Restaurants are short of people to carry plates between kitchen and tables. They need a self-driving food serving robot that takes three separate orders in one trip. Staff load it, pick the tables on a touch screen and walk away; guests lift the dishes off. It works indoors among chairs, table edges and children, on floors that are mopped daily, and food will be spilled on it. A standing person must be able to stop it at once.

It is sold from a dealer's catalogue at a middle price, so cost matters, but it stands in view of guests and must look finished. The maker assembles light service machines, 1,500 of these a year. That volume repays moulds but not stamping dies, and there is no labour for hand fitting.

The charging dock already exists. Its sprung tongue is 70 mm wide, rises to 37 mm above the floor and enters under the rear. It has two contacts 44 mm apart and gives 29.4 V at up to 10 A.

| Target or limit | Value |
|---|---|
| Height | 1,270 mm, within 10 mm |
| Width × length | 520 × 560 mm at most |
| Empty mass | 60 kg at most |
| Payload | 3 levels, 15 kg each |
| Clear space on each level | 320 × 400 mm, 150 mm high |
| Person leaning on a level's edge | 250 N |
| Speed | 1.2 m/s |
| Stop from full speed, level floor | within 0.7 m |
| Slopes | serves on 3°, climbs 7° |
| Door sill | 25 mm |
| Ground clearance | at least 30 mm |
| Supply and running time | 24 V, 6 h at 100 W |

## Design

**A tall load on a small floor**

The robot may weigh 60 kg and carries 45 kg, most of it well above the wheels, on a base no longer than 560 mm. So stability, grip and braking settle the layout. I budget 575 N empty and 1,015 N laden.

A 7° ramp pulls back with 1,015 × sin 7° = 124 N. A stop from 1.2 m/s at 1.2 m/s² takes 1.2² / (2 × 1.2) = 0.6 m and asks the same 124 N. With 170 mm tyres either case needs 124 × 0.085 / 2 = 5.3 N·m per wheel. Rolling drag of 1.5% brings the ramp to 5.9 N·m.

**Keeping grip, empty or full**

Two driven wheels at mid-length let the robot turn on the spot, and castors at the corners keep it upright. A single rear castor would be cheaper, but the support would taper to a point just where the tall load needs width. I use four castors, the two of each pair 272 mm apart across the robot.

Six wheels on a rigid frame leave the driven ones hanging in a dip. Springing each motor on its own cures that, but the tyre then presses with the spring's force whatever the load. Set for the laden robot, it would take most of the weight off the castors of the empty one. So each side gets a rocker, pivoted 78 mm ahead of the axle, with the motor behind the pivot and a front castor ahead of it. The body stands on the pivots and the rear castors, and the tyres take a share of every load. By statics that is 305 N empty and 455 N laden, still to be weighed. The laden stop then needs a friction of 124 / 455 = 0.27. A 40 N spring presses each rocker's tail down, and rubber buffers end its travel at 12° up and 7° down.

A geared motor lying inboard would have to fit between the rocker at x = 109 mm and the battery at 75 mm, and 34 mm is too little. A hub motor, 24 V and 200 W, needs no room there. It is rated 6 N m with a 16 N m peak, so the ramp uses nearly all of its rating.

Half the laden tyre load, 228 N, acts 39 mm outside the clamp: 8.9 N·m on the hollow, flatted 16 mm axle, or about 26 MPa. At the pivot the tyre is 55 mm off centre. That gives 12.5 N·m over bushes 21 mm apart, or 600 N on 12 × 11 mm: 4.5 MPa, plus about 1.5 MPa from the weight and the front castor's own offset. Plain polymer bushes on a hardened 12 mm pin will do.

The carriers, clamps and forks are milled from 6061 aluminium. The chassis is an 8 mm laser-cut steel plate, thick enough for M8 threads. The rear castors hang under a raised 6 mm bridge.

**Trays that hands can reach**

A mast at the back with cantilevered shelves would close one side and bend under every plate. Four corner posts would stand where hands reach in. Two side posts leave front and back open. They are 50 × 20 × 3 mm steel box section, joined by an arch. Leaning them back 7.5° puts the screen's lower edge just behind the middle of the top tray, so its front half is clear overhead.

The posts step out 18 mm above the lowest tray. The upper trays can then be 398 mm wide between faces 402 mm apart, while the lowest is 362 mm.

The hardest case is 250 N on the top tray's front edge, 225 mm ahead of its bracket: 56 N·m. The 2 mm floor with its 15 mm side rails has a section modulus of 276 mm³, so the rails see about 204 MPa. That is too near the yield of S235, so the trays are S355. At the posts' feet the same push gives 31 N·m each, under 10 MPa in the tube.

A drawn tray with closed corners needs a die. I fold four rails up from a laser-cut blank, leave the corners open and lay in a silicone mat that covers them.

**Seeing, stopping and charging**

A lidar looks out through a slot round the front at 152 mm. It misses table tops, so a depth camera above it looks from 7.5° down to 57.5° up. At 700 mm it covers from about 125 to 1,310 mm above the floor. Two drop sensors look through the slot at the floor some 750 mm ahead of the castors, which is more than the normal 0.6 m stop.

Behind, the bumper protects only at a creep, so reversing is kept to 0.1 m/s. If I allow 50 ms to react, the robot then stops in 0.1 × 0.05 + 0.1² / (2 × 1.2) = 0.009 m. Two more drop sensors look straight down through the chassis, at least 22 mm behind the points where the rear castors touch the floor. They sit 56 mm further in than the castors, so a step met at a slant could take a castor first. The robot therefore backs only onto its dock or straight over floor that it has just crossed.

There are two emergency stops, one low at the rear and one on the neck at about 1.1 m. Each has two channels, and either channel alone cuts the drive. The drive first brakes on its ramp, and its relays drop 1.5 s later. If the supply dies, a relay lays a 0.47 ohm resistor across the drive rail.

The 25.2 V, 30 Ah pack holds 756 Wh. It lies between the wheels, where its 5 kg helps stability. Two brass contacts reach down to 34 mm, so the dock's tongue is pressed down 3 mm. A 90 mm gap in the bumper strip lets it in.

Supply and stop wires run up one post and data up the other, inside the steel, with plugs at the feet and neck. Motor leads have slack for the rockers.

**Covers, assembly and service**

At 1,500 a year, moulded ABS covers pay for their tools and give the finish that guests see. They ask for draft, even walls and rounded inside corners. Structural sheet is laser-cut and folded, the posts are sawn and welded in a jig, and mats are pressed. Motors, castors, battery, drive, computer, sensors and display are bought.

Assembly runs upward from the chassis: rockers, boards, rear castors, skirt, then the deck, whose own weight closes the springs. Battery, fan and lidar go in from below and come out the same way with all covers on. Lid, posts, head and trays follow. A gasketed hatch between the posts reaches fuses and plugs. The skirt is one ring, so it comes off only after the posts and deck; I accept that for a seamless base.

**Against the brief**

- Height: met, 1,270 mm.
- Width and length: met, 464 × 507 mm over bumper and stop button.
- Mass: about 59 kg by budget, without the brakes and load cells it still needs; to be weighed.
- Payload: 15 kg a level by design if centred; missed for loads too far forward, as nothing yet stops the robot from setting off with them. Loaded trials to come.
- Clear space: met. The smallest tray has 358 × 442 mm inside its rails, and the lowest headroom is about 170 mm, under the arch.
- Edge load: with the push spread along the front edge the tray sees 204 MPa against a yield of 355, and the posts under 10 MPa. One rail taking a corner push alone would see 408 MPa and yield. The push also takes 250 × 160 / 286 = 140 N off the rear castors, which carry only about 145 N of the empty robot. Both have to be worked out, with the brackets, and then tested.
- Speed: met. It takes 135 rpm on 170 mm tyres, and 200 W at 6 N·m gives 318 rpm.
- Stop: 0.6 m by calculation, or 0.66 m with 50 ms to react; to be tested, on a wet floor too. If the pack cuts out, I estimate 0.9 m for the laden robot, which misses the limit.
- Slopes: the torque suffices, with little in hand on 7°. Above 3° speed and ramp are halved. To be tested.
- Sill: missed if square. With about 300 N on the front castors, a 5 mm strip needs 190 N of push against 273 N of grip at a friction of 0.6. A square 25 mm sill needs about 1,400 N. It must be ramped. Castors that climb it on that grip would be about 190 mm across, too big for this base: will the buyer ramp such sills?
- Ground clearance: met, 34 mm.
- Running time: 7.6 h at 100 W by calculation; the average draw is to be measured.
- Dock: fits by its dimensions; docking is to be tested.
- Stop by a standing person: the neck's button is within reach at about 1.1 m; the robot then still takes 1 s to stop from full speed. The screen hides the button from the front, so whether people there find it is to be tried out. On a slope the need is missed, as the stopped robot creeps on.
- Spills and mopping: lid and hatch lie on foam, but the lid's tape is interrupted at the posts' feet and at the camera's notch. Below, the fan draws air through a mesh about 35 mm above the wet floor. Both are to be tested, and the gaps closed or the fan's inlet shielded if water reaches the boards.
- Chairs, table edges and children: not shown. The depth camera sees only 90° ahead, so how the robot turns close beside them has to be worked out.
- Cost and hand fitting: not shown. Parts and moulds are still to be priced, and so is the work of dressing the frame's welds.

The main weakness is a badly placed load. With all 45 kg on the trays' front halves I estimate that a full-speed stop is marginal on the level and overturns the robot down 3°. Full loads, and any load on a ramp, must be centred. Load cells under the trays must stop it from setting off with the load too far forward; their limit has to be worked out. At a friction of 0.6 the motors could brake the laden robot at 273 / 103.5 = 2.6 m/s², but the rear castors lift at about 2.1, so the drive's ramp is capped at 1.2 m/s².

There is no parking brake. After an emergency stop the shorted motors still creep on a slope, and a dead robot must stand on the level. Spring-applied brakes in the hub motors, which staff can release to push a dead robot clear, must replace the resistor: 7 N·m each, or 165 N in all, holds the laden robot on 7° and, if the pack cuts out, stops it in about 0.5 m from full speed on the level or from half speed down that ramp. Whether they tip the empty robot, which they slow at 2.8 m/s², has to be worked out.

The model that follows has neither these brakes nor the load cells yet. Next:

1. Fit the brakes and load cells within the 1 kg of mass left.
2. Set the load cells' limit.
3. Ask the buyer about sills.
4. Work out the corner push, the empty robot's footing and its turns close beside people and furniture.

All four hold up its release.

design.py (build123d, millimetres) builds the pieces and their assembly, and ends with product, the parts list, where each made piece names the folder of its shop programs. Its other words: bodies: what moves as one, the first standing still; joins: how the copies of a body hold; joints: a tree, each at 0 in the pose drawn; holds_by: the pair that keeps a setting, or hand, or load; stops: copies that meet at the end of a range; rolls: how it runs on the floor; springs: their two ends; cables: drawn only; order: each copy with the way it comes from, and how far; show: about six seconds of the product at work; along: threaded on before the wire is fixed; carries: the load of its use; yearly: how many are made in a year; spec: the ratings, loads, sizes and flows of such a product; drives: what moves each axis; tools: tool points with their payload; tolerances: datums, sizes and fits that matter, by piece. Part 1 of 4:

FILE: design.py
"""Restaurant serving robot: two hub motors on sprung rockers and four castors under a leaning portal with three trays and a screen head."""

import functools
import math

from build123d import *


# ---- Base: plan at the top edge; the walls lean out below it ----
HEIGHT, CLEARANCE = 1270, 34
BASE_TOP, HEM = 229, 38
HALF_WIDTH, FRONT, REAR = 211, 225, 240
BOW, CORNER = 1100, 88  # radii of the ends and of the corners
WALL_LEAN, BULGE = 2.5, 8  # the skirt stands out by BULGE below its bevel
SKIRT_WALL, WALL, THIN_WALL, SEAM = 3.5, 3, 2.5, 0.5
COVE, ROOT = 1.5, 0.7  # radii in the mouldings' inside corners: between walls, and at the roots of bosses and ribs
SLOT_LOW, SLOT_HIGH = 137, 156
# Lines on the flank as (y, z)
BEVEL_LOW = [(-143, 88), (-99, 181), (-42, 181), (14, 121)]
BEVEL_HIGH = [(-158, 108), (-106, 203), (-37, 203), (26, 134)]
SKIRT_EDGE = [(-149, SLOT_LOW), (-110, 207), (-29, 207), (30, SLOT_LOW)]
FOOT_EDGE = [(-32.5, BASE_TOP), (-31.5, 210)]  # front edge of the white band
BLEND, REVEAL = 9, (2, 1.5)  # a shadow groove, so high and so deep, runs under the white band
FRONT_SHELF, REAR_SHELF = [(300, -300), (300, -157), (190, -157), (190, -118)], 188  # the skirt's flanges; the front one keeps clear of the flanks
LEDGE, LID_GAP, SEAL_T, SEAL_W = 32, 1, 1.5, 6  # the ledge carries the lid on a sealing tape
LID_Z = BASE_TOP - WALL
LEDGE_Z = LID_Z - SEAL_T
NOTCH_TOP, NOTCH_BOTTOM, NOTCH_LOW, NOTCH_BACK = 126, 92, 200, -211
WINDOW_W, WINDOW_H, WINDOW_Z, PANE, BEZEL_BLEND = 64, 16, 214.5, 2, 4
WINDOW_TILT = 25  # the depth camera looks from 7.5 degrees down to 57.5 up: 700 ahead, it sees all from 125 to 1310 above the floor
LIGHT_W, LIGHT_H, LIGHT_Y = 224, 8, 230  # rear light
PANEL_W, PANEL_H, PANEL_Z, PANEL_Y = 116, 54, 92, 235
PANEL_PARTS, PANEL_SCREWS = {"stop": (0, 16), "power": (34, 12), "socket": (-34, 8)}, (96, 38)  # place and hole of each
FLOOR_T, FOOT_COVER = 1.5, (100, 134)  # black sheet in the slot and round the posts' feet
HATCH, HATCH_OPENING, HATCH_PITCH, HATCH_T = (208, 232), (184, 172), (168, 214), 3  # service hatch in the lid, under the low tray
GASKET_W, GASKET_T, GASKET_FITTED = 8, 4, 2.7

# ---- Chassis ----
PLATE, BRIDGE_T, CHASSIS_T = 5, 6, 8
EDGE_BREAK = 0.3  # milled on the cut edges of chassis and trays, and tumbled onto the small sheet pieces; not drawn
CHASSIS_Z, BRIDGE_Z, DECK_Z = 39, 85, 198
CHASSIS_TOP, BRIDGE_TOP, DECK_TOP = CHASSIS_Z + CHASSIS_T, BRIDGE_Z + BRIDGE_T, DECK_Z + PLATE
DECK_PILLAR, SKIRT_PILLAR, PILLAR_FLATS = (190, 106), (72, 203), 16
SPIGOT_D, SCREW_FLANGE = 10, 13.6  # a spigot through the skirt takes the load of each flanged screw
FRONT_CUPS, REAR_CUPS = [(110, -197), (188, -72)], [(110, 212), (188, 85)]
LID_SCREW_X, LID_SCREW_PITCH, LID_HOLE = 118, 36, 4.8
CUP_D = 15
LIDAR_Y, LIDAR_BEAM, LIDAR_HOLE = -160, 152, (62, 62)  # the lidar sees 188 degrees through the slot, over the ultrasonic sensors
SONAR, SONAR_TURN, SONAR_PITCH, SONAR_EYE = (40, 14, 11), 5.5, 30, 3  # their transducers lie flush in the mouth of the slot, so many degrees round the bow
SLOT_WALL_Y, SLOT_WALL_W, SLOT_WALL_TOP, SLOT_WALL_TOE = -120, 410, 196, -141  # it shuts the slot off from the electrics
SLOT_WALL_SCREWS = [(90, -134), (170, -134)]
LIGHT_BOARD, LIGHT_BOARD_Y, LIGHT_SCREWS = (220, 17), 220.5, (-103, 0, 103)
FOOT_X, FOOT_Y, FOOT_W, FOOT_L = 170, 8, 69, 116  # foot plate of a post; the tube's outer wall overhangs it, and that fillet lies in the step below
FOOT_BOLTS = [(x, FOOT_Y + y) for x in (149, 173) for y in (-48, 48)]
WELD_NUT_PILOT, WELD_NUT_H = 10.5, 6.5  # DIN 929 M8

# ---- Running gear ----
TRACK, WHEEL_D, TYRE_W, RIM_D = 360, 170, 45, 146
AXLE_Z, AXLE_D, AXLE_FLATS = WHEEL_D / 2, 16, 14
# On each side a rocker has its hub motor behind the pivot and a front castor ahead of it, so the tyres take their share of every load.
CARRIER_X, PIVOT_Y, PIVOT_D, PIVOT_SEAT = 125, -78, 12, 11.98  # the pivot is level with the axle; its m6 pin is pressed into the fork
BUMP, DROOP = 12, 7  # degrees, with the tyre or with the front castor on a 25 sill
CARRIER_W, CARRIER_H, CARRIER_LOW, CLAMP_L, CLAMP_H = 32, 40, 70, 48, 25
NOSE, TAIL, TAIL_T = (-136, -100), (36, 72), 12  # the steps at the carrier's ends, from y to y
CLAMP_SCREWS, ARM_SCREWS = (16, 32), (16, 20)
FORK, FORK_BASE, FORK_PLAY, FORK_SCREWS = (50, 44, 50), 14, 0.3, (20, 24)
DOWEL, DOWEL_SEAT, DOWEL_HOLE, DOWEL_PITCH = (5, 12), 4.98, 5.2, 32  # two under each fork set the wheel straight
BUSH_D, BUSH_PRESS, BUSH_L, BUSH_FLANGE, BUSH_LIP = 14, 0.1, 12, 20, 1
ROD_Y, ROD_D, ROD_SLOT, ROD_SLOT_Y = 55, 12, (14, 18), 56.5  # the rod props the deck and guides the spring; the tail swings clear of it
ROD_SEAT, ROD_SPIGOT, ROD_EDGE = 9, (8.8, 4), 0.3
BUFFER_T, BUFFER_BORE, SEAT_T, SPRING_SEAT = 6, 11.5, 3, (29, 2)  # the buffers are stretched onto the rod
# Each spring gives 1 N/mm: 40 N as it stands, 24 at full droop, 67 at full bump. The tyres carry 305 N of the empty robot's 575, and 455 N of the laden one's 1015.
SPRING_D, SPRING_WIRE, SPRING_COILS, SPRING_FREE = 28, 2.2, 14, 155
CASTOR_X, FRONT_CASTOR_Y, REAR_CASTOR_Y = 136, 168, 188  # as far into the corners as they can swivel inside the skirt
CASTOR_D, CASTOR_W, CASTOR_TRAIL = 63, 24, 20  # they take a 25 sill only if it is ramped
CASTOR_PLATE, CASTOR_BOLTS, CASTOR_ROOM, NOTCH_TURN = 62, 48, (59, 55), 25  # the chassis is notched for them, toward each corner; the front ones swing with their rockers

# ---- Electrics ----
SHEET, PANEL_T = 2, 3
BATTERY = (150, 240, 80)  # 7 x 12 cells of 18650
PAD, PAD_FITTED, PAD_SIZE, PAD_R, PAD_X = 5, 3.5, (20, 170), 5, 55  # foam strips, squeezed by 30%
BATTERY_Z = CHASSIS_Z + PAD_FITTED
SHELF_Z, SHELF_HALF, SHELF_L, SHELF_FOOT = BATTERY_Z + BATTERY[2] + PAD_FITTED, 77.5, 200, 98
SHELF_SCREW, CRADLE_SCREW = (90, 78), (90, 50)  # from above and from below
STANDOFF, BOARD_T, BOARD_R, BOARD_HOLE = 8, 1.6, 2, 3.2
POWER_BOARD, POWER_BOARD_Y, MOTION_BOARD, MOTION_BOARD_Y, HEAD_BOARD, HEAD_BOARD_Z = (146, 120), 39, (110, 70), -58, (100, 60), 48
POWER_WING = 15  # the power board reaches further on the left, for its precharge and brake relays
RESISTOR, RESISTOR_FOOT, RESISTOR_PITCH, RESISTOR_HOLE = (49, 14, 15), (10, 14, 2.5), (39.7, 21.4), 3.2  # the brake resistor, in the usual 50 W housing HS50
RESISTOR_TAG, RESISTOR_TAG_X, RESISTOR_TAG_Z, RESISTOR_AT = (70, 4, 1), 33, 6, (-140, 128)  # it lies on the rear castor bridge, which takes its heat
DRIVE, DRIVE_Y, COMPUTER, COMPUTER_Y = (150, 97, 31), 162, (120, 90, 28), -132
DECK_WINDOW, DECK_WINDOW_Y, DECK_WINDOW_R = (196, 184), 3, 15  # boards, fuses and plugs are reached through it
LIP_W, LIP_T, LIP_OVER = 8, 3, 1.5
LIDAR_BASE, LIDAR_POSTS, LIDAR_POST_H, LIDAR_SCREWS, LIDAR_PLATE_T = 56, (76, 44), 70, 43, 3
CAMERA, CAMERA_GAP, CAMERA_SCREWS = (72, 20, 20), 1, 50
CAMERA_FOOT, CAMERA_BRACKET_W, CAMERA_NOTCH = (22, -149), 64, -185  # its bracket's screws; the deck is notched back to that y
FAN, FAN_H, FAN_SCREWS, FAN_HOLE, FAN_STUD = 60, 15, 50, 52, 25
FAN_PLATE, FAN_PLATE_SCREWS, FAN_OPENING = (132, 72), (114, 48), (92, 64)  # fan and lidar stand on one plate, and drop out through the chassis with it
DROP, DROP_TILT, DROP_SCREWS, DROP_EYE = (150, 166), 12, 24, 10  # x and z on the slot's wall; they look down through the slot, at the floor 750 ahead of the castors
REAR_DROP = (80, 230)  # two more stand on the chassis between the rear castors and look straight down, for reversing at 0.1 m/s
CABLE_PORT, LEAD_NOTCH, LEAD_X = 12, (14, 10), -68  # holes for grommets; the bumper's lead passes the chassis' rear edge
BUMPER_LEAD, BUMPER_H, BUMPER_WALL = 4.5, 8, 1.2  # a hollow switch profile round the hem, for creeping and docking; at speed the lidar and cameras stop the robot
DOCK_GAP = 90  # between the bumper's ends; the dock's tongue, 70 wide and sprung to 37 above the floor, passes here under the hem
MOTOR_LEAD, POST_CABLE, MOTOR_TIE_X, MOTOR_TIE_RISE = 6, 4, 104.5, 8
FOOT_PLUG, FOOT_PLUG_D, FOOT_PLUG_L = (156, 8.5, 217.9), 12, 40
CONTACT, CONTACT_D, INSULATOR, INSULATOR_SCREW = (22, 165), 20, (112, 40), 48
PANEL_FOOT_SCREW = (30, PANEL_Y - 16)

# ---- Portal, in its own leaning frame: x across, y through, z up the posts from the top of the base ----
POST_Y, POST_LEAN = 10, 7.5
POST_DEPTH, POST_THICK, POST_ROUND = 82, 28, 7
POST_X, POST_STEP = 197, 18  # centre line, and its step outward between the kinks
LOW_KINK, HIGH_KINK, KINK_RISE, KINK_R = 135, 654, 30, 20
SHOULDER, SHOULDER_R, ROOF_SLOPE, ARCH_TOP = 789, 28, 33, 849
SOFFIT, SOFFIT_DIP, DIP_INNER, DIP_OUTER = 770, 759, 78, 114
DARK_SEAM, WHITE_SEAM, WHITE_EDGE, HEEL = 748, 773, 4.5, 11  # the covers part at these seams
# The post covers stand on the base and slide in laps under the arch: the gap takes 1 of the welding jig, 0.3 of the base, 0.8 of shrinkage and 0.9 for 15 K
LAP_GAP, LAP, LAP_W, LAP_T, PAD_PLAY = 3, 8, 72, 1.2, (1.5, 2.5, 3)
TUBE_DEPTH, TUBE_THICK, TUBE_WALL = 50, 20, 3
TRAY_ROWS, ROW_PITCH = (45, 253, 555), 32
TRAY_PAD, PLUG_WELD = (44, 14), 5.5  # steel pads reach through the covers, so that each bracket is clamped to steel
WELL_ROWS, EAR_ROW, COVER_PITCH = (42, 250, 552), 754, 62  # screws of the white covers, behind the tray brackets and in the arch
COVER_ROWS = (*WELL_ROWS, EAR_ROW)
ARCH_TIE, ARCH_SCREWS = (70, 831.5), [(56, 790), (76, 815)]  # behind the head: into the crossbar's front wall, and under it into the rear half
BIB_GAP, BIB_BLEND = 0.3, 1  # the swell of the arch's front stops short of the head, and blends into the arch
NECK_BOLT, NECK_PAD, NECK_HOLE, ROOF_SCREW = 24, (70, 34), 22, (56, -15)
NECK_PIN, NECK_PIN_D, NECK_BEAD = (17, -11), 4, 3  # two dowels locate the head; the pad has a fillet weld at each end
NECK_PLUG, NECK_PLUG_SCREW, NECK_PLUG_FLANGE, LOOP_X = (17, 9), 14, 2, 44  # each post's cable leaves the crossbar at LOOP_X, for a loop in the arch

# ---- Head, in its own frame: x across, y back from the glass, z up the screen ----
HEAD_Y, HEAD_TILT = 40, 15
HEAD_W, HEAD_H, HEAD_D, HEAD_R, HEAD_DRAFT = 174, 264, 48, 34, 3
HEAD_FLARE = 8  # top and chin spread toward the back
RIM_W, RIM_H = 183, 281  # white back plate
WING, WING_BLEND = [(78, -140.5), (116, -57)], 14  # it spreads from the chin to the arch, and sweeps up into the rim
HUMP_TOP, HUMP_HALF = 108, 82
# Rows of the hump: height, then half width and depth at its side crease and at its back face
HUMP = [(-66, 78, 84, 39, 124), (12, 78, 84, 35, 102), (28, 78, 88, 45, 114), (112, 78, 90, 43, 110)]
GRILLE_Y, GRILLE_Z, GRILLE_STRAIGHT, GRILLE_W, GRILLE_BAR, GRILLE_PITCH = 26, 40, 38, 28, 2.6, 11
GLASS_T, SCREEN_W, SCREEN_H, SCREEN_Z = 2, 143, 228, -7  # 10.1 inch panel, 136 x 217 active
EYE_Z, MIC_PITCH, MIC_Y = 118, 30, 24  # camera and microphones
BRACKET_Y, NECK_T = 28, 5  # the head's steel bracket
BOSS_X, BRACKET_EARS, CHIN_Z, CHIN_SEAT = 78.5, (-30, 92), -85, 42
NECK_SCREW, BUTTON_Z, BUTTON_HOLE = (54, -18), -16, 16.25  # on the back of the neck; the button is the emergency stop at hand height

# ---- Trays ----
TRAY_T, TRAY_BEND, TRAY_R, SIDE_RAIL, END_RAIL, RAIL_GAP, RAIL_R = 2, 3, 58, 15, 10, 66, 4
LARGE_TRAY, SMALL_TRAY, SMALL_TRAY_Y = (398, 476), (362, 446), 5
MAT_T = 4
BRACKET_RISE, BRACKET_LONG, BRACKET_FOOT = 20, 190, (84, 12)  # from a row of screws up to its tray; foot: long, low
BRACKET_T, BRACKET_FLANGE, STUD_IN, STUD_PITCH = 3, 33, 21, 125

sin, cos, tan = (lambda a: math.sin(math.radians(a))), (lambda a: math.cos(math.radians(a))), (lambda a: math.tan(math.radians(a)))
PORTAL = Pos(0, POST_Y, BASE_TOP) * Rot(-POST_LEAN, 0, 0)
HEAD = Pos(0, HEAD_Y, HEIGHT - HEAD_H / 2 * cos(HEAD_TILT)) * Rot(-HEAD_TILT, 0, 0)
POST_FOOT = Plane(Rot(POST_LEAN, 0, 0))  # top of the base, seen from the portal; the white strip parts from the rear band here
HEAD_ON_PORTAL = PORTAL.inverse() * HEAD
WINDOW = Pos(0, NOTCH_BACK, WINDOW_Z) * Rot(-WINDOW_TILT, 0, 0)  # middle of the bezel's leaning face, with y into it
POST_IN, POST_OUT = POST_X - POST_THICK / 2, POST_X + POST_THICK / 2
UP, DOWN = (Align.CENTER, Align.CENTER, Align.MIN), (Align.CENTER, Align.CENTER, Align.MAX)
SIDES = (-1, 1)


def both(points):
    """Each point, and its twin on the other side."""
    return [(s * p[0], *p[1:]) for p in points for s in SIDES]


def four(x, y):
    return both([(x, -y), (x, y)])


def symmetric(half):
    """A closed outline from its right half."""
    return [*half, *((-x, y) for x, y in reversed(half) if x)]


def across(y):
    """A plane at that y, with x to the right and z up; its normal points to -y."""
    return Plane.XZ.offset(-y)


def cone(plane, points, d, length, draft=1.0):
    """Drafted pegs, d across at the plane, that taper along its normal; a negative draft widens them."""
    with BuildPart() as pegs:
        with Locations(plane), Locations(*points):
            Cone(d / 2, d / 2 - length * tan(draft), length, align=UP)
    return pegs.part


def faces_in(part, plane):
    """The flat faces that lie in that plane."""
    return part.faces().filter_by(plane).filter_by(lambda face: abs(plane.to_local_coords(face.center()).Z) < 0.01)


def roots(faces):
    """The edges round all that stands on those faces."""
    return ShapeList(edge for face in faces for wire in face.inner_wires() for edge in wire.edges())


# ================================================================ Base covers
def flare(z):
    return (BASE_TOP - z) * tan(WALL_LEAN)


@functools.cache
def plan(grow=0.0):
    """Outline of the base: straight flanks, bowed ends and round corners."""
    with BuildSketch() as outline:
        Rectangle(2 * (HALF_WIDTH + grow), BOW)
        for y in (BOW - FRONT, REAR - BOW):
            with Locations((0, y)):
                Circle(BOW + grow, mode=Mode.INTERSECT)
        fillet([v for v in outline.vertices() if abs(v.X) > HALF_WIDTH + grow - 1], CORNER + grow)
    return outline.sketch


@functools.cache
def hull(grow, low, high=BASE_TOP):
    """The leaning body of the base between two heights."""
    with BuildPart() as body:
        extrude(Pos(0, 0, low) * plan(grow + flare(low)), amount=high - low, dir=(0, 0, 1), taper=WALL_LEAN)
    return body.part


def height_on(line, y):
    """Height of a line on the flank, with its corners blended."""
    def straight(y):
        y = min(max(y, line[0][0]), line[-1][0])
        return next(z0 + (z1 - z0) * (y - y0) / (y1 - y0) for (y0, z0), (y1, z1) in zip(line, line[1:]) if y <= y1)
    return sum(straight(y + BLEND * k / 10) for k in range(-10, 11)) / 21


def bevel_curve(share, inset):
    """A closed curve round the base on the skirt's bevel: share 0 is its lower edge and 1 its upper."""
    edges = []
    for edge in plan().wire().order_edges():
        count = 8 if abs(edge.position_at(0.5).X) < 1 else round(edge.length / 6)
        points = []
        for k in range(count + 1):
            at, way = edge.position_at(k / count), edge.tangent_at(k / count)
            out = Vector(way.Y, -way.X, 0)
            z = (1 - share) * height_on(BEVEL_LOW, at.Y) + share * height_on(BEVEL_HIGH, at.Y)
            points.append(at + out * math.copysign(1, out.dot(at)) * ((1 - share) * BULGE - inset + flare(z)) + Vector(0, 0, z))
        edges.append(Edge.make_spline(points, parameters=list(range(count + 1))))
    return Wire(edges)


@functools.cache
def skirt_body(inset=0.0, low=HEM):
    """The skirt as a solid: wide below the bevel, flush with the upper covers above it."""
    level = lambda z, grow: Wire((Pos(0, 0, z) * plan(grow)).wire().order_edges())
    rows = [level(0, 4 * BULGE), bevel_curve(-0.2, inset), bevel_curve(1.2, inset), level(BASE_TOP + 10, -BULGE)]
    with BuildPart() as body:
        add(hull(BULGE - inset, low))
        add(Solid.make_loft(rows, ruled=True), mode=Mode.INTERSECT)
        add(hull(-inset, low))
    return body.part


def flank(points, rounds=(), shift=0.0):
    """An outline in (y, z), drawn right across the base."""
    with BuildPart() as prism:
        with BuildSketch(Plane.YZ) as outline:
            Polygon(*points, align=None)
            for (y, z), radius in rounds:
                fillet(outline.vertices().sort_by_distance((y, z, 0))[0], radius)
            if shift:
                offset(amount=shift, kind=Kind.INTERSECTION)
        extrude(amount=2 * HALF_WIDTH, both=True)
    return prism.part


@functools.cache
def under_edge(shift=0.0):
    """All that lies under the skirt's top edge."""
    far = 2 * REAR
    return flank([(far, -far), (far, SLOT_LOW), *reversed(SKIRT_EDGE), (-far, SLOT_LOW), (-far, -far)], zip(SKIRT_EDGE, (12, 16, 2, 22)), shift)


@functools.cache
def behind_foot(shift=0.0):
    """All that lies behind the front edge of the white band."""
    far, (top, knee) = 2 * REAR, FOOT_EDGE
    return flank([(far, 0), (far, far), (top[0], far), top, knee, SKIRT_EDGE[-1], (SKIRT_EDGE[-1][0], 0)], [(knee, 10)], shift)


def panel_outline(grow=0.0):
    with BuildSketch() as outline:
        with Locations((0, PANEL_Z)):
            RectangleRounded(PANEL_W + 2 * grow, PANEL_H + 2 * grow, 7 + grow)
    return outline.sketch


def panel_opening(length):
    with BuildPart() as opening:
        extrude(across(REAR + length) * panel_outline(SEAM + length * tan(1)), amount=length, taper=1)
    return opening.part


def make_skirt():
    shelf = SLOT_LOW - SKIRT_WALL
    with BuildPart() as room:
        add(skirt_body(SKIRT_WALL, HEM - 2))
        with BuildSketch(Plane.XY.offset(shelf)):
            Polygon(*symmetric(FRONT_SHELF), align=None)
            with Locations((0, REAR_SHELF + FRONT / 2)):
                Rectangle(3 * HALF_WIDTH, FRONT)
        extrude(amount=SKIRT_WALL, mode=Mode.SUBTRACT)
    with BuildPart() as skirt:
        add(skirt_body())
        add(under_edge(), mode=Mode.INTERSECT)
        add(room.part, mode=Mode.SUBTRACT)
        fillet(faces_in(skirt, Plane.XY.offset(shelf)).edges().filter_by(GeomType.LINE, reverse=True), COVE)
        add(panel_opening(40), mode=Mode.SUBTRACT)
        lamps = [(x, -LIGHT_BOARD_Y) for x in LIGHT_SCREWS]
        add(cone(Plane((0, 0, shelf), (1, 0, 0), (0, 0, -1)), lamps, 6.6, 7))  # bosses for the light board
        add(cone(Plane((0, 0, SLOT_LOW), (1, 0, 0), (0, 0, -1)), lamps, 2.4, 9, 0.5), mode=Mode.SUBTRACT)
        add(floor_holes(shelf, SPIGOT_D + 1), mode=Mode.SUBTRACT)
    return skirt.part


SONAR_AT = [Pos(0, BOW - FRONT, 0) * Rot(0, 0, s * SONAR_TURN) * Pos(0, SONAR[1] / 2 + SONAR_EYE + SEAM - BOW - flare(SLOT_LOW), 0) for s in SIDES]
SONAR_HOLES = both([(SONAR_PITCH / 2, 0)])


def floor_holes(z, at_pillars):
    """Holes in the floor of the slot for the lidar and for the screws of pillars, wall and ultrasonic sensors."""
    with BuildPart() as holes:
        with BuildSketch(Plane.XY.offset(z)):
            with Locations((0, LIDAR_Y)):
                RectangleRounded(*LIDAR_HOLE, 6)
            with Locations(*four(*SKIRT_PILLAR)):
                Circle(at_pillars / 2)
            with Locations(*both(SLOT_WALL_SCREWS)):
                Circle(1.75)
            with Locations(*SONAR_AT):
                Circle(3.5)  # their leads
                with Locations(*SONAR_HOLES):
                    Circle(1.75)
        extrude(amount=SKIRT_WALL)
    return holes.part


def make_slot_floor():
    with BuildPart() as floor:
        with BuildSketch():
            add(plan(flare(SLOT_LOW) - SKIRT_WALL - 1))
            with Locations((0, FRONT_SHELF[-1][1])):
                Rectangle(2 * (HALF_WIDTH - WALL), FRONT, align=(Align.CENTER, Align.MAX), mode=Mode.INTERSECT)
            with Locations(*SONAR_AT), Locations((0, -SONAR[1] / 2)):
                RectangleRounded(SONAR[0] + 2, 2 * SONAR[1] + 2, 2, mode=Mode.SUBTRACT)
        extrude(amount=FLOOR_T)
        add(floor_holes(0, SCREW_FLANGE + 1.4), mode=Mode.SUBTRACT)
    return floor.part


def notch_outline(grow=0.0):
    """The sensor notch seen from the front; it runs on above the base."""
    spread = (NOTCH_TOP - NOTCH_BOTTOM) / 2 / (BASE_TOP - NOTCH_LOW)
    with BuildSketch() as outline:
        Polygon(*symmetric([(NOTCH_BOTTOM / 2, NOTCH_LOW), (NOTCH_TOP / 2 + 20 * spread, BASE_TOP + 20)]), align=None)
        fillet(outline.vertices().group_by(Axis.Y)[0], 10)
        if grow:
            offset(amount=grow, kind=Kind.INTERSECTION)
    return outline.sketch


def notch(grow=0.0):
    with BuildPart() as prism:
        extrude(across(LEDGE + 10 - FRONT) * notch_outline(grow), amount=2 * LEDGE)
    return prism.part


def cups(points, top, inset=0.0):
    """Screw cups that reach down to the deck; with inset, their hollows and holes."""
    with BuildPart() as part:
        add(cone(Plane.XY.offset(DECK_TOP + inset), both(points), CUP_D - 2 * inset, top - DECK_TOP - inset, -1.5))
        if inset:
            fillet(part.edges().group_by(Axis.Z)[0], ROOT)
            with Locations(*[(x, y, DECK_TOP) for x, y in both(points)]):
                Cylinder(2.5, inset, align=UP)
    return part.part


def upper_cover(points, low):
    """The ring above the skirt, with a ledge for the lid and cups for its screws."""
    with BuildPart() as ring:
        add(hull(0, low))
        chamfer(ring.edges().group_by(Axis.Z)[-1], 0.8)
        add(hull(-WALL, low, LEDGE_Z - WALL), mode=Mode.SUBTRACT)
        extrude(Pos(0, 0, BASE_TOP) * plan(-THIN_WALL), amount=BASE_TOP - LEDGE_Z, dir=(0, 0, -1), taper=1, mode=Mode.SUBTRACT)
        fillet(faces_in(ring, Plane.XY.offset(LEDGE_Z)).edges(), ROOT)
        add(under_edge(SEAM), mode=Mode.SUBTRACT)
        add(cups(points, LEDGE_Z))
        fillet(faces_in(ring, Plane.XY.offset(LEDGE_Z - WALL)).edges(), COVE)
        with BuildSketch(Plane.XY.offset(BASE_TOP)), Locations((0, FOOT_Y)):  # the posts' feet pass here
            Rectangle(2 * (HALF_WIDTH - THIN_WALL), FOOT_L + 8)
        extrude(amount=LEDGE_Z - WALL - COVE - BASE_TOP, taper=1, mode=Mode.SUBTRACT)
        extrude(Pos(0, 0, low) * plan(-LEDGE), amount=BASE_TOP - low, mode=Mode.SUBTRACT)
        add(cups(points, LEDGE_Z, THIN_WALL), mode=Mode.SUBTRACT)
    return ring.part


def make_front_cover():
    with BuildPart() as room:  # the radius under the ledge stops short of the bezel's bonded seam
        add(hull(-WALL, SLOT_HIGH, LEDGE_Z - WALL))
        Box(NOTCH_TOP, 2 * REAR, BASE_TOP, align=UP, mode=Mode.INTERSECT)
    with BuildPart() as cover:
        add(upper_cover(FRONT_CUPS, SLOT_HIGH))
        add(behind_foot(SEAM), mode=Mode.SUBTRACT)
        add(notch(), mode=Mode.SUBTRACT)
        add(room.part, mode=Mode.SUBTRACT)
    return cover.part


def light_notch(grow=0.0):
    with BuildPart() as prism:
        with BuildSketch(across(REAR + 60)):
            with Locations((0, SLOT_LOW + LIGHT_H + SEAM + grow)):
                Trapezoid(LIGHT_W + 4 + 2 * grow, 2 * LIGHT_H, 85, align=(Align.CENTER, Align.MAX))
        extrude(amount=80)
    return prism.part


def reveal():
    with BuildPart() as groove:
        add(under_edge(SEAM + REVEAL[0]))
        add(hull(-REVEAL[1], SLOT_LOW - 1), mode=Mode.SUBTRACT)
    return groove.part


def make_rear_band():
    with BuildPart() as band:
        add(upper_cover(REAR_CUPS, SLOT_LOW))
        add(behind_foot(), mode=Mode.INTERSECT)
        add(light_notch(), mode=Mode.SUBTRACT)
        add(reveal(), mode=Mode.SUBTRACT)
    return band.part


def make_light_diffuser():
    with BuildPart() as diffuser:
        with BuildSketch():
            add(plan(flare(SLOT_LOW)))
            with Locations((0, LIGHT_Y)):
                Rectangle(LIGHT_W, 30, align=(Align.CENTER, Align.MIN), mode=Mode.INTERSECT)
        extrude(amount=LIGHT_H)
    return diffuser.part


LID_SCREWS = both([(LID_SCREW_X, POST_Y + s * LID_SCREW_PITCH / 2) for s in SIDES])


HATCH_HOLES = four(HATCH_PITCH[0] / 2, HATCH_PITCH[1] / 2) + [(0, s * HATCH_PITCH[1] / 2) for s in SIDES]
HATCH_SCREWS, HATCH_Z = [(x, y + DECK_WINDOW_Y) for x, y in HATCH_HOLES], BASE_TOP + GASKET_FITTED


def lid_holes():
    return cone(Plane.XY.offset(DECK_TOP), LID_SCREWS + HATCH_SCREWS, LID_HOLE, HATCH_Z - DECK_TOP, -0.5)


def make_lid():
    rib = 4
    with BuildPart() as lid:
        with BuildSketch(Plane.XY.offset(LID_Z)):
            add(plan(-THIN_WALL - LID_GAP))
            with Locations(*both([(FOOT_X + 12, FOOT_Y)])):
                RectangleRounded(FOOT_W + 27, FOOT_L + 4, 4, mode=Mode.SUBTRACT)
            with Locations((0, NOTCH_BACK + (BASE_TOP - WINDOW_Z) * tan(WINDOW_TILT) + THIN_WALL / cos(WINDOW_TILT) + SEAM)):
                Trapezoid(NOTCH_TOP + 6, 27, 73, align=(Align.CENTER, Align.MAX), mode=Mode.SUBTRACT)
            with Locations((0, DECK_WINDOW_Y)):
                RectangleRounded(*HATCH_OPENING, DECK_WINDOW_R, mode=Mode.SUBTRACT)
        extrude(amount=WALL)
        with BuildSketch(Plane.XY.offset(LID_Z)), Locations((0, DECK_WINDOW_Y)):  # ribs under the hatch's gasket
            with GridLocations(0, HATCH_OPENING[1] + 2 * GASKET_W, 1, 2):
                Rectangle(300, 1.8)
            with GridLocations(HATCH_OPENING[0] + 2 * GASKET_W, 0, 2, 1):
                Rectangle(1.8, 270)
        extrude(amount=-rib, taper=1)
        add(cone(Plane.XY.offset(DECK_TOP), LID_SCREWS + HATCH_SCREWS, 2 * LID_HOLE, LID_Z - DECK_TOP, -0.5))  # bosses that stand on the deck
        add(cone(Plane.XY.offset(BASE_TOP), HATCH_SCREWS, 2 * LID_HOLE, GASKET_FITTED, 5))  # the hatch stops on these
        add(lid_holes(), mode=Mode.SUBTRACT)
    return lid.part


def make_hatch():
    """Over the fuses, boards and plugs; it comes off between the posts."""
    with BuildPart() as hatch:
        with BuildSketch():
            RectangleRounded(*HATCH, 12)
            with Locations(*HATCH_HOLES):
                Circle(2.25, mode=Mode.SUBTRACT)
        extrude(amount=HATCH_T)
    return hatch.part


def make_hatch_gasket():
    with BuildPart() as gasket:
        with BuildSketch():
            for grow, mode in ((GASKET_W + 2, Mode.ADD), (2, Mode.SUBTRACT)):
                RectangleRounded(HATCH_OPENING[0] + 2 * grow, HATCH_OPENING[1] + 2 * grow, DECK_WINDOW_R + grow, mode=mode)
        extrude(amount=GASKET_T)
    return gasket.part


def lid_seal(x, y, align):
    """A length of the tape under the lid's rim, from that corner on; drawn about its middle plane."""
    edge = -THIN_WALL - 2 * LID_GAP
    with BuildPart() as seal:
        with BuildSketch():
            add(plan(edge))
            add(plan(edge - SEAL_W), mode=Mode.SUBTRACT)
            with Locations((x, y)):
                Rectangle(3 * HALF_WIDTH, 2 * REAR, align=align, mode=Mode.INTERSECT)
        extrude(amount=SEAL_T / 2, both=True)
    return seal.part


def make_front_lid_seal():
    return lid_seal(NOTCH_TOP / 2 + 5, FOOT_Y - FOOT_L / 2 - 5, (Align.MIN, Align.MAX))


def make_rear_lid_seal():
    return lid_seal(0, FOOT_Y + FOOT_L / 2 + 5, (Align.CENTER, Align.MIN))


def make_foot_cover():
    """Hides the foot bolts, and is held by the lid's screws; drawn from its outer edge."""
    grip = HALF_WIDTH - THIN_WALL - POST_IN + SEAM
    with BuildPart() as cover:
        with BuildSketch():
            RectangleRounded(*FOOT_COVER, 4, align=(Align.MAX, Align.CENTER))
            RectangleRounded(2 * grip, POST_DEPTH + 2, POST_ROUND, mode=Mode.SUBTRACT)
            with Locations((LID_SCREW_X - HALF_WIDTH + THIN_WALL, 0)), GridLocations(0, LID_SCREW_PITCH, 1, 2):
                Circle(LID_HOLE / 2, mode=Mode.SUBTRACT)
        extrude(amount=FLOOR_T)
    return cover.part


def bezel_body(inset=0.0):
    """The scoop of the sensor bezel; with inset, what lies that far inside its back."""
    rows = [(-FRONT - 4, 0), (-FRONT + 5, -0.2), (-FRONT + 27, -6)]
    with BuildPart() as body:
        loft([across(y) * notch_outline(grow - inset * 0.85) for y, grow in rows], ruled=True)
        split(bisect_by=Plane(WINDOW * across(THIN_WALL - inset).location), keep=Keep.TOP)
        fillet(body.faces().filter_by(Plane(WINDOW * Plane.XZ.location))[0].edges(), BEZEL_BLEND - inset)
    return body.part


BEZEL_TOP = Plane((0, -FRONT, BASE_TOP), z_dir=(0, tan(3.5), 1))
BEZEL_GATE = (WINDOW_W / 2 + 10, NOTCH_BACK + 9, WINDOW_Z + 8)  # a pad for the sprue, on its back


def make_sensor_bezel():
    with BuildPart() as bezel:
        add(bezel_body())
        add(hull(0, SLOT_HIGH, BASE_TOP + 5), mode=Mode.INTERSECT)
        split(bisect_by=BEZEL_TOP, keep=Keep.BOTTOM)
        add(cone(across(BEZEL_GATE[1]), [BEZEL_GATE[::2]], 3, 4, -3))
        add(bezel_body(THIN_WALL), mode=Mode.SUBTRACT)
        with BuildSketch(across(NOTCH_BACK)):
            with Locations((0, WINDOW_Z)):
                RectangleRounded(WINDOW_W, WINDOW_H, 5)
        extrude(amount=WINDOW_H / 2, both=True, mode=Mode.SUBTRACT)
    return bezel.part


def make_sensor_window():
    with BuildPart() as pane:
        with BuildSketch():
            RectangleRounded(WINDOW_W + 8, WINDOW_H + 7, 4)
        extrude(amount=PANE)
    return pane.part


# ================================================================ Portal covers
def post_line(top):
    """Corners of a post's centre line."""
    wide = POST_X + POST_STEP
    return [(POST_X, -60), (POST_X, LOW_KINK), (wide, LOW_KINK + KINK_RISE), (wide, HIGH_KINK), (POST_X, HIGH_KINK + KINK_RISE), (POST_X, top)]


def post_x(z):
    return POST_X + POST_STEP * (LOW_KINK < z < HIGH_KINK)


def along_post(section, top):
    """A section, drawn about the centre line, run up a post."""
    with BuildPart() as strip:
        with BuildLine(Plane.XZ) as path:
            FilletPolyline(*post_line(top), radius=KINK_R)
        sweep(Pos(path.wire().position_at(0)) * section, path=path.wire())
    return strip.part


def channel_section(inset, rim):
    """The dark channel as a full section, from its floor to the rim."""
    floor, edge = inset - POST_THICK / 2, POST_THICK / 2 - WHITE_EDGE
    half = lambda x: POST_DEPTH / 2 - inset - (edge - x) * tan(1.5)
    with BuildSketch() as section:
        Polygon((floor, -half(floor)), (rim, -half(rim)), (rim, half(rim)), (floor, half(floor)), align=None)
        fillet(section.vertices().group_by(Axis.X)[0], POST_ROUND - inset)
    return section.sketch


def white_section(face):
    """The white strip with its return edges; its outer face lies at x = face."""
    with BuildSketch() as section:
        with Locations((face - WHITE_EDGE / 2, 0)):
            Trapezoid(POST_DEPTH + 1, WHITE_EDGE, 87, rotation=-90)
        fillet(section.vertices().group_by(Axis.X)[-1], 2)
        add(white_room(face), mode=Mode.SUBTRACT)
    return section.sketch


def white_room(face):
    with BuildSketch() as section:
        with Locations((face - THIN_WALL - 2, 0)):
            Trapezoid(POST_DEPTH - 3.6, 4, 87, rotation=-90)
    return section.sketch


def post_face(z, depth):
    """A plane that lies depth inside a post's inner face at that height; its normal points outward."""
    return Plane((post_x(z) - POST_THICK / 2 + depth, 0, z), (0, 1, 0), (1, 0, 0))


WELL, WELL_FLOOR, EAR_DRAFT = 10, 2, 3.5  # screw wells and ears of the dark channel
POST_RIM, POST_PAD = POST_THICK / 2 - WHITE_EDGE - SEAM, (POST_THICK - TUBE_THICK) / 2
ROW, COVER_ROW = both([(ROW_PITCH / 2, 0)]), both([(COVER_PITCH / 2, 0)])


@functools.cache
def post_cover_holes():
    """All that opens in a post's inner face: screw wells, and windows for the tray pads."""
    with BuildPart() as holes:
        for z in WELL_ROWS:
            add(cone(post_face(z, -1), COVER_ROW, 6.6, WELL + 1))
        for z in COVER_ROWS:
            add(cone(post_face(z, WELL), COVER_ROW, 3.5, WELL_FLOOR))
        for z, play in zip(TRAY_ROWS, PAD_PLAY):
            with BuildSketch(post_face(z, 0)):
                SlotOverall(TRAY_PAD[0] + 2 * play, TRAY_PAD[1] + 2 * play)
            extrude(amount=POST_PAD, taper=1)
    return holes.part


CHANNEL_END = Plane((POST_X + POST_RIM, 0, DARK_SEAM), z_dir=(-tan(1), 0, 1))


def ear_blocks():
    """The solids of which the ears and their tongues are the skins."""
    long = 2 * (EAR_ROW - DARK_SEAM + WELL_FLOOR)
    with BuildPart() as blocks:
        with BuildSketch(post_face(EAR_ROW, THIN_WALL)), Locations(*both([(TUBE_DEPTH / 2 + 10.5, 0)])):
            RectangleRounded(20, long, 1.5)
        extrude(amount=WELL + WELL_FLOOR - THIN_WALL, taper=EAR_DRAFT)
        with BuildSketch(post_face(EAR_ROW, THIN_WALL)), Locations(*both([(POST_DEPTH / 2, 0)])):
            Rectangle(4 * THIN_WALL + 1, long)
        extrude(amount=POST_THICK / 2 + POST_RIM - THIN_WALL, taper=EAR_DRAFT)
    return blocks.part


def cover_ears():
    """They step up from the channel's floor and reach into the arch, where their tongues back the gap."""
    with BuildPart() as room:
        extrude(Pos(POST_X, 0, DARK_SEAM - LAP) * channel_section(THIN_WALL + 0.3, POST_RIM), amount=4 * LAP, dir=(0, 0, 1))
        split(bisect_by=post_face(EAR_ROW, WELL), keep=Keep.TOP)
    with BuildPart() as ears:
        extrude(Pos(POST_X, 0, DARK_SEAM - LAP) * channel_section(THIN_WALL / 2, POST_RIM), amount=2 * LAP, dir=(0, 0, 1))
        split(bisect_by=CHANNEL_END, keep=Keep.BOTTOM)
        add(room.part)
        add(ear_blocks(), mode=Mode.INTERSECT)
    return ears.part


@functools.cache
def make_inner_post_cover_right():
    with BuildPart() as cover:
        add(along_post(channel_section(0, POST_RIM), DARK_SEAM))
        split(bisect_by=POST_FOOT, keep=Keep.TOP)
        split(bisect_by=CHANNEL_END, keep=Keep.BOTTOM)
        add(along_post(channel_section(THIN_WALL, POST_RIM + 1), DARK_SEAM + 60), mode=Mode.SUBTRACT)
        for z in TRAY_ROWS:  # pads that lie on the steel core
            with BuildSketch(post_face(z, THIN_WALL)):
                RectangleRounded(TUBE_DEPTH - 6, 26, 3)
            extrude(amount=POST_PAD - THIN_WALL, taper=5)
        for z in WELL_ROWS:
            add(cone(post_face(z, 1), COVER_ROW, 10, WELL + WELL_FLOOR - 1))
        add(cover_ears())
        add(post_cover_holes(), mode=Mode.SUBTRACT)
    return cover.part


@functools.cache
def roof():
    """The white strip over shoulders and arch."""
    with BuildPart() as strip:
        sweep(Pos(POST_OUT, 0, DARK_SEAM) * white_section(0), path=roof_line())
    return strip.part


def roof_line():
    half = [(POST_OUT, DARK_SEAM), (POST_OUT, SHOULDER), (POST_OUT - (ARCH_TOP - SHOULDER) / tan(ROOF_SLOPE), ARCH_TOP)]
    with BuildLine(Plane.XZ) as line:
        FilletPolyline(*symmetric(half), radius=SHOULDER_R)
    return line.wire()


def heel(depth):
    """The curve by which the white strip sweeps into the rear band."""
    edge, low = POST_DEPTH / 2 + 0.5, (POST_DEPTH / 2 + HEEL) * tan(POST_LEAN)
    with BuildPart() as part:
        with BuildSketch(Plane.YZ.offset(POST_OUT)):
            Polygon((edge - 4, 0), (edge + HEEL, 0), (edge + HEEL, low + HEEL), (edge - 4, low + HEEL), align=None)
            with Locations((edge + HEEL - 0.5, low + HEEL + 1.3)):
                Circle(HEEL, mode=Mode.SUBTRACT)
        extrude(amount=-depth)
    return part.part


def rebate():
    """In the top of the white strip, for the tongue of the arch top."""
    with BuildPart() as room:
        with Locations((POST_OUT - THIN_WALL, 0, WHITE_SEAM - LAP_GAP)):
            Box(2 * LAP_T + 0.2, LAP_W + 2, 2 * LAP)
    return room.part


@functools.cache
def make_outer_post_cover_right():
    reach = POST_THICK - WELL - WELL_FLOOR
    with BuildPart() as cover:
        add(along_post(white_section(POST_THICK / 2), WHITE_SEAM - LAP_GAP))
        add(rebate(), mode=Mode.SUBTRACT)
        add(heel(THIN_WALL))
        split(bisect_by=POST_FOOT, keep=Keep.TOP)
        for z in COVER_ROWS:  # bosses
            top = post_face(z, POST_THICK - reach)
            add(cone(top, COVER_ROW, 6, reach - 1, -1))
            add(cone(top, COVER_ROW, 2.4, reach - THIN_WALL, 0.3), mode=Mode.SUBTRACT)
    return cover.part


def other_hand(part):
    with BuildPart() as twin:
        add(mirror(part, Plane.YZ, mode=Mode.PRIVATE))
    return twin.part


def make_inner_post_cover_left():
    return other_hand(make_inner_post_cover_right())


def make_outer_post_cover_left():
    return other_hand(make_outer_post_cover_right())


CROSSBAR_TOP = ARCH_TOP - 4


def roof_holes():
    """For two screws, and for the neck pad with its welds."""
    with BuildPart() as holes:
        add(cone(Plane.XY.offset(CROSSBAR_TOP), both([ROOF_SCREW]), 3.6, ARCH_TOP - CROSSBAR_TOP, -1))
        with BuildSketch(Plane.XY.offset(ARCH_TOP)):
            RectangleRounded(NECK_PAD[0] + 2 * NECK_BEAD + 4, NECK_PAD[1] + 3, 6)
        extrude(amount=-THIN_WALL)
    return holes.part


def make_arch_top():
    with BuildPart() as top:
        add(roof())
        split(bisect_by=Plane.XY.offset(WHITE_SEAM), keep=Keep.TOP)
        with BuildSketch(Plane.XY.offset(WHITE_SEAM)), Locations(*both([(POST_OUT - THIN_WALL + LAP_T / 2, 0)])):  # tongues
            Rectangle(LAP_T, LAP_W)
        extrude(amount=-LAP, taper=0.6)
        add(cone(Plane.XY.offset(CROSSBAR_TOP), both([ROOF_SCREW]), 11, 2, -5))
        add(roof_holes(), mode=Mode.SUBTRACT)
    return top.part


def arch_outline(grow):
    """The arch seen along its depth, grown from the white strip's outer face."""
    with BuildSketch() as outline:
        half = [(POST_OUT, DARK_SEAM - 40), (POST_OUT, SHOULDER), (POST_OUT - (ARCH_TOP - SHOULDER) / tan(ROOF_SLOPE), ARCH_TOP)]
        Polygon(*symmetric(half), align=None)
        fillet([v for v in outline.vertices() if v.Y > DARK_SEAM], SHOULDER_R)
        offset(amount=grow, kind=Kind.INTERSECTION)
    return outline.sketch


def doorway(grow):
    """The opening under the arch."""
    with BuildSketch() as outline:
        Polygon(*symmetric([(POST_IN, DARK_SEAM - 60), (POST_IN, SOFFIT), (DIP_OUTER, SOFFIT), (DIP_INNER, SOFFIT_DIP)]), align=None)
        fillet([v for v in outline.vertices() if v.Y > DARK_SEAM and abs(v.X) > DIP_OUTER + 1], 14)
        fillet([v for v in outline.vertices() if v.Y > DARK_SEAM and abs(v.X) < DIP_OUTER + 1], 40)
        if grow:
            offset(amount=grow, kind=Kind.INTERSECTION)
    return outline.sketch


@functools.cache
def arch_body(inset=0.0):
    """Front half of the dark arch; with inset, the room in it, which is open above and at the seam."""
    face = inset - POST_DEPTH / 2
    with BuildPart() as body:
        with Locations((0, face, DARK_SEAM)):
            Box(3 * POST_X, 1 - face, 300, align=(Align.CENTER, Align.MIN, Align.CENTER))
        extrude(across(face) * doorway(inset + 0.7), amount=face - 1, taper=1, mode=Mode.SUBTRACT)
        fillet([e for e in body.faces().sort_by(Axis.Y)[0].inner_wires()[0].edges() if e.center().Z > DARK_SEAM - 50], POST_ROUND - inset)
    return body.part


def bib(inset=0.0):
    """The swell of the arch's front that meets the white plate behind the head."""
    (chin_x, chin_z), (wing_x, wing_z) = WING
    back = HEAD_D + WALL + BIB_GAP + inset
    near = [(chin_x + 2 - inset, chin_z + 7 + inset), (wing_x - 12 - inset, wing_z - 26), (wing_x - 1 - inset, wing_z + 2)]
    far = [(94 - inset, SOFFIT_DIP + POST_ROUND + 2 + inset), (146 - inset, 815), (122 - inset, ARCH_TOP - 1)]
    faces = []
    for half, place in ((near, HEAD_ON_PORTAL * across(back).location), (far, across(inset + 0.3 - POST_DEPTH / 2).location)):
        with BuildSketch() as outline:
            Polygon(*symmetric(half), align=None)
            fillet(outline.vertices().group_by(Axis.Y)[0], 34)
            fillet([v for v in outline.vertices() if abs(v.Y - half[1][1]) < 0.1], 25)
        faces.append(place * outline.sketch)
    with BuildPart() as swell:
        loft(faces, ruled=True)
    return swell.part

def bib_face(z):
    """Depth of the swell's front at that height."""
    at = (HEAD_ON_PORTAL * Pos(0, HEAD_D + WALL + BIB_GAP, 0)).position
    return at.Y + (z - at.Z) * tan(HEAD_TILT - POST_LEAN)


def trim_arch(part):
    """An arch half, cut to lie under the white strip and a gap above the posts' covers."""
    with BuildPart() as half:
        add(part)
        extrude(across(0) * arch_outline(-WHITE_EDGE - 0.2), amount=POST_DEPTH, mode=Mode.INTERSECT)
        split(bisect_by=Plane.XY.offset(DARK_SEAM + LAP_GAP), keep=Keep.TOP)
        add(key_holes(), mode=Mode.SUBTRACT)
    return half.part


def key_holes():
    """The key reaches the neck screws through the arch's seam."""
    with BuildPart() as holes:
        with Locations(*both([(NECK_BOLT, 0, SOFFIT_DIP)])):
            Cylinder(6.5, 12)
    return holes.part


def facing_back(y):
    """A plane at that y whose normal points to +y; its second axis points down."""
    return Plane((0, y, 0), (1, 0, 0), (0, 1, 0))


ARCH_WELLS = [(ARCH_TIE, -TUBE_DEPTH / 2), *((place, TUBE_DEPTH / 2) for place in ARCH_SCREWS)]  # place and floor of the screw wells


def arch_well_holes():
    with BuildPart() as holes:
        for (x, z), end in ARCH_WELLS:
            add(cone(across(end - THIN_WALL), both([(x, z)]), 8.6, end - bib_face(z), -1))
            add(cone(across(end), both([(x, z)]), 4.6, THIN_WALL, -1))
    return holes.part


def make_arch_front():
    with BuildPart() as front:
        add(arch_body())
        add(bib())
        fillet(front.edges(Select.NEW), BIB_BLEND)
        add(bib(THIN_WALL), mode=Mode.SUBTRACT)
        add(arch_body(THIN_WALL), mode=Mode.SUBTRACT)
        add(trim_arch(front.part), mode=Mode.REPLACE)
        for (x, z), end in ARCH_WELLS:
            add(cone(across(end), both([(x, z)]), 12.4, end - bib_face(z) - 1.3, -1))
        floor = faces_in(front, Plane(HEAD_ON_PORTAL * across(HEAD_D + WALL + BIB_GAP + THIN_WALL).location))
        fillet(floor.edges().filter_by_position(Axis.Z, SOFFIT_DIP, ARCH_TOP - WHITE_EDGE - 1), COVE)
        add(arch_well_holes(), mode=Mode.SUBTRACT)
    return front.part


def make_arch_rear():
    """Drawn facing the front; it is fitted turned half round."""
    bosses, pads = both(ARCH_SCREWS), both([ARCH_TIE])
    with BuildPart() as rear:
        add(arch_body())
        add(arch_body(THIN_WALL), mode=Mode.SUBTRACT)
        add(trim_arch(rear.part), mode=Mode.REPLACE)
        add(cone(across(-TUBE_DEPTH / 2), bosses + pads, 9, (POST_DEPTH - TUBE_DEPTH) / 2 - 1, -1))  # bosses for M4 inserts, and pads that lie on the crossbar
        add(cone(across(-TUBE_DEPTH / 2), pads, 5.4, (POST_DEPTH - TUBE_DEPTH) / 2 - THIN_WALL), mode=Mode.SUBTRACT)
        with BuildSketch(across(-TUBE_DEPTH / 2)), Locations(*bosses):
            Circle(2.5)
        extrude(amount=8, mode=Mode.SUBTRACT)
        add(cone(across(-TUBE_DEPTH / 2 - 8), bosses, 4.6, 5.5), mode=Mode.SUBTRACT)
    return rear.part


# ================================================================ Head covers
def head_body(inset, start, end):
    with BuildPart() as body:
        for y in (start, end):
            with BuildSketch(across(y)):
                side, top = y * tan(HEAD_DRAFT) - inset, y * tan(HEAD_FLARE) - inset
                RectangleRounded(HEAD_W + 2 * side, HEAD_H + 2 * top, HEAD_R + side)
        loft(ruled=True)
    return body.part


def grille():
    """Speaker openings: an oblong, crossed by slanted bars, with an eye at each end."""
    with BuildSketch() as pattern:
        SlotCenterToCenter(GRILLE_STRAIGHT, GRILLE_W, rotation=90)
        with PolarLocations(0, 2, 45):
            with Locations((GRILLE_PITCH / 2, 0)):
                Rectangle(GRILLE_BAR, 3 * GRILLE_W, mode=Mode.SUBTRACT)
            with Locations((GRILLE_PITCH / 2, 2)):
                Rectangle(GRILLE_W, GRILLE_BAR, align=(Align.MIN, Align.CENTER), mode=Mode.SUBTRACT)
        with PolarLocations(0, 2), Locations((0, GRILLE_STRAIGHT / 2 + 2)):
            Circle(4, mode=Mode.SUBTRACT)
            Rectangle(GRILLE_BAR - 0.6, GRILLE_PITCH - 2, align=(Align.CENTER, Align.MAX), rotation=-45, mode=Mode.SUBTRACT)
    return Pos(GRILLE_Y, GRILLE_Z) * pattern.sketch


HEAD_CHIN = -HEAD_H / 2 - HEAD_D * tan(HEAD_FLARE)  # lowest point of the housing's rear rim
HEAD_BOSSES = [*((z, BRACKET_Y) for z in BRACKET_EARS), (CHIN_Z, CHIN_SEAT - 2)]  # height and end of each pair
MICROPHONES, MIC_PORT = [MIC_PITCH * (k - 1.5) for k in range(4)], 1.5


def grille_holes(side):
    with BuildPart() as holes:
        extrude(Plane.YZ.offset(side * HEAD_W / 2) * grille(), amount=2 * WALL, both=True)
    return holes.part


def boss_cores():
    """The long bosses are cored out from under the glass."""
    with BuildPart() as cores:
        for z, end in HEAD_BOSSES:
            add(cone(across(end - 10), both([(BOSS_X, z)]), 3.2, end - 10, -0.8))
    return cores.part


def head_bosses():
    """Each boss with its web to the side wall."""
    with BuildPart() as bosses:
        for z, end in HEAD_BOSSES:
            with BuildSketch(across(end)) as section, Locations((BOSS_X, z)):
                Circle(3.1)
                Rectangle(HEAD_W / 2 - BOSS_X + WALL, 1.2, align=(Align.MIN, Align.CENTER))
                fillet(section.vertices().filter_by_position(Axis.X, BOSS_X, HEAD_W / 2), 1.2)
            extrude(amount=end - GLASS_T - 1, taper=-0.6)
        mirror(about=Plane.YZ)
        add(head_body(THIN_WALL / 2, 0, HEAD_D), mode=Mode.INTERSECT)
    return bosses.part


@functools.cache
def moulded_head_housing():
    with BuildPart() as housing:
        add(head_body(0, 0, HEAD_D))
        fillet(housing.edges().group_by(Axis.Y)[0], 1.5)
        add(head_body(THIN_WALL, GLASS_T + THIN_WALL, HEAD_D), mode=Mode.SUBTRACT)
        fillet(faces_in(housing, across(GLASS_T + THIN_WALL)).edges(), COVE)
        add(head_bosses())
        fillet(housing.edges(Select.NEW).filter_by(lambda edge: edge.bounding_box().min.Y < BRACKET_Y / 2), ROOT)
        with BuildSketch(across(0)):  # seat of the glass
            RectangleRounded(HEAD_W - 4, HEAD_H - 4, HEAD_R - 2)
        extrude(amount=-GLASS_T, mode=Mode.SUBTRACT)
        with BuildSketch(across(GLASS_T)):
            with Locations((0, SCREEN_Z)):
                RectangleRounded(SCREEN_W + 2, SCREEN_H + 2, 2)
            with Locations((0, EYE_Z)):
                Circle(4.5)
        extrude(amount=-THIN_WALL, mode=Mode.SUBTRACT)
        for s in SIDES:
            add(grille_holes(s), mode=Mode.SUBTRACT)
        for z, end in HEAD_BOSSES:
            add(cone(across(end), both([(BOSS_X, z)]), 2.4, 10, 0.5), mode=Mode.SUBTRACT)
        add(boss_cores(), mode=Mode.SUBTRACT)
    return housing.part


def make_head_housing():
    with BuildPart() as housing:
        add(moulded_head_housing())
        with Locations(*[(x, MIC_Y, HEAD_H / 2) for x in MICROPHONES]):
            Cylinder(MIC_PORT / 2, 2 * HEAD_FLARE, mode=Mode.SUBTRACT)
    return housing.part


def hump_top(inset):
    return Plane((0, HEAD_D, HUMP_TOP - inset), z_dir=(0, tan(4), 1))


def part_way(row, other, share=0.5):
    return [a + share * (b - a) for a, b in zip(row, other)]


def hump(inset=0.0):
    """The back of the head, or with inset its hollow; the crease that is an inside corner on that side of the wall is rounded."""
    k = 2 if inset else 1
    start, end = (part_way(HUMP[k], row, COVE / abs(row[0] - HUMP[k][0])) for row in (HUMP[k - 1], HUMP[k + 1]))
    blend = [start, part_way(HUMP[k], part_way(start, end)), end]
    with BuildPart() as body:
        for rows in ([*HUMP[:k], start], blend, [end, *HUMP[k + 1:]]):
            for z, crease_x, crease_y, back_x, back_y in rows:
                with BuildSketch(Plane.XY.offset(z)) as row:
                    Polygon(*symmetric([(HUMP_HALF - inset, HEAD_D + 0.5 - inset), (crease_x - inset, crease_y - inset / 2), (back_x - inset / 2, back_y - inset)]), align=None)
                    fillet([v for v in row.vertices() if v.Y > HEAD_D + 10], 8 - inset)
            loft(ruled=rows is not blend)
        split(bisect_by=hump_top(inset), keep=Keep.BOTTOM)
    return body.part


def neck_face(z):
    """A plane on the flat back of the neck at that height; its normal points outward."""
    (z0, *_, y0), (z1, *_, y1) = HUMP[:2]
    slope = (y1 - y0) / (z1 - z0)
    return Plane((0, y0 + slope * (z - z0), z), (1, 0, 0), (0, 1, -slope))


def back_outline():
    with BuildSketch() as wings:
        Polygon(*symmetric([*WING, (RIM_W / 2 - 2, WING[1][1] + 2)]), align=None)
        fillet(wings.vertices().group_by(Axis.Y)[0], 34)
    with BuildSketch() as outline:
        RectangleRounded(RIM_W, RIM_H, HEAD_R + 4)
        add(wings.sketch)
        fillet([v for v in outline.vertices() if abs(abs(v.X) - RIM_W / 2) < 0.1 and abs(v.Y - WING[1][1]) < 3], WING_BLEND)
    return outline.sketch


NECK_PLANE = Plane(HEAD_ON_PORTAL.inverse() * Pos(0, 0, ARCH_TOP + 0.3))  # just over the top of the arch
WELL_SEAT, NECK_WELLS, CHIN_WELLS = BRACKET_Y + NECK_T, both([(NECK_SCREW[0], -NECK_SCREW[1])]), both([(BOSS_X, -CHIN_Z)])


def neck(inset=0.0):
    with BuildPart() as body:
        add(hump(inset))
        split(bisect_by=NECK_PLANE, keep=Keep.TOP)
    return body.part


def head_well_holes():
    with BuildPart() as holes:
        add(cone(facing_back(WELL_SEAT + THIN_WALL), NECK_WELLS, 8.6, 90, -1))
        add(cone(facing_back(WELL_SEAT), NECK_WELLS, 4.6, THIN_WALL, -1))
        add(cone(facing_back(CHIN_SEAT), CHIN_WELLS, 6.4, 10, -1))
        add(cone(facing_back(CHIN_SEAT - 2), CHIN_WELLS, 3.4, 2, -1))
    return holes.part


@functools.cache
def moulded_head_back():
    with BuildPart() as wells:
        add(cone(facing_back(WELL_SEAT), NECK_WELLS, 12.4, 90, -1))
        add(hump(THIN_WALL / 2), mode=Mode.INTERSECT)
        add(cone(facing_back(WELL_SEAT), NECK_WELLS, 12.4, HEAD_D - WELL_SEAT, -1))
        add(cone(facing_back(CHIN_SEAT - 2), CHIN_WELLS, 10, HEAD_D - CHIN_SEAT + 3, -1))
    with BuildPart() as back:
        extrude(across(HEAD_D) * back_outline(), amount=WALL, dir=(0, 1, 0))
        add(neck())
        add(neck(THIN_WALL), mode=Mode.SUBTRACT)
        fillet(roots(faces_in(back, across(HEAD_D + WALL))).filter_by(lambda edge: NECK_PLANE.to_local_coords(edge.center()).Z > 1), COVE)
        fillet(faces_in(back, hump_top(THIN_WALL)).edges().sort_by(Axis.Y)[1:], COVE)
        add(wells.part)
        fillet(back.edges(Select.NEW), COVE)
        add(head_well_holes(), mode=Mode.SUBTRACT)
        with Locations((0, HEAD_D, HEAD_CHIN + 1)):  # clears the scar of the housing's gate
            Box(10, 1.2, 3.5, mode=Mode.SUBTRACT)
    return back.part


def make_head_back():
    with BuildPart() as back:
        add(moulded_head_back())
        with Locations(neck_face(BUTTON_Z)):
            Cylinder(BUTTON_HOLE / 2, 2 * WALL, mode=Mode.SUBTRACT)
    return back.part


def panel_prism(inset=0.0):
    """The dished panel as a full body that runs on out through the skirt."""
    with BuildPart() as prism:
        extrude(across(PANEL_Y + 30) * panel_outline(0.4 - inset), amount=30 - inset, taper=1)
        fillet(prism.edges().group_by(Axis.Y)[0], COVE + THIN_WALL - inset)
    return prism.part
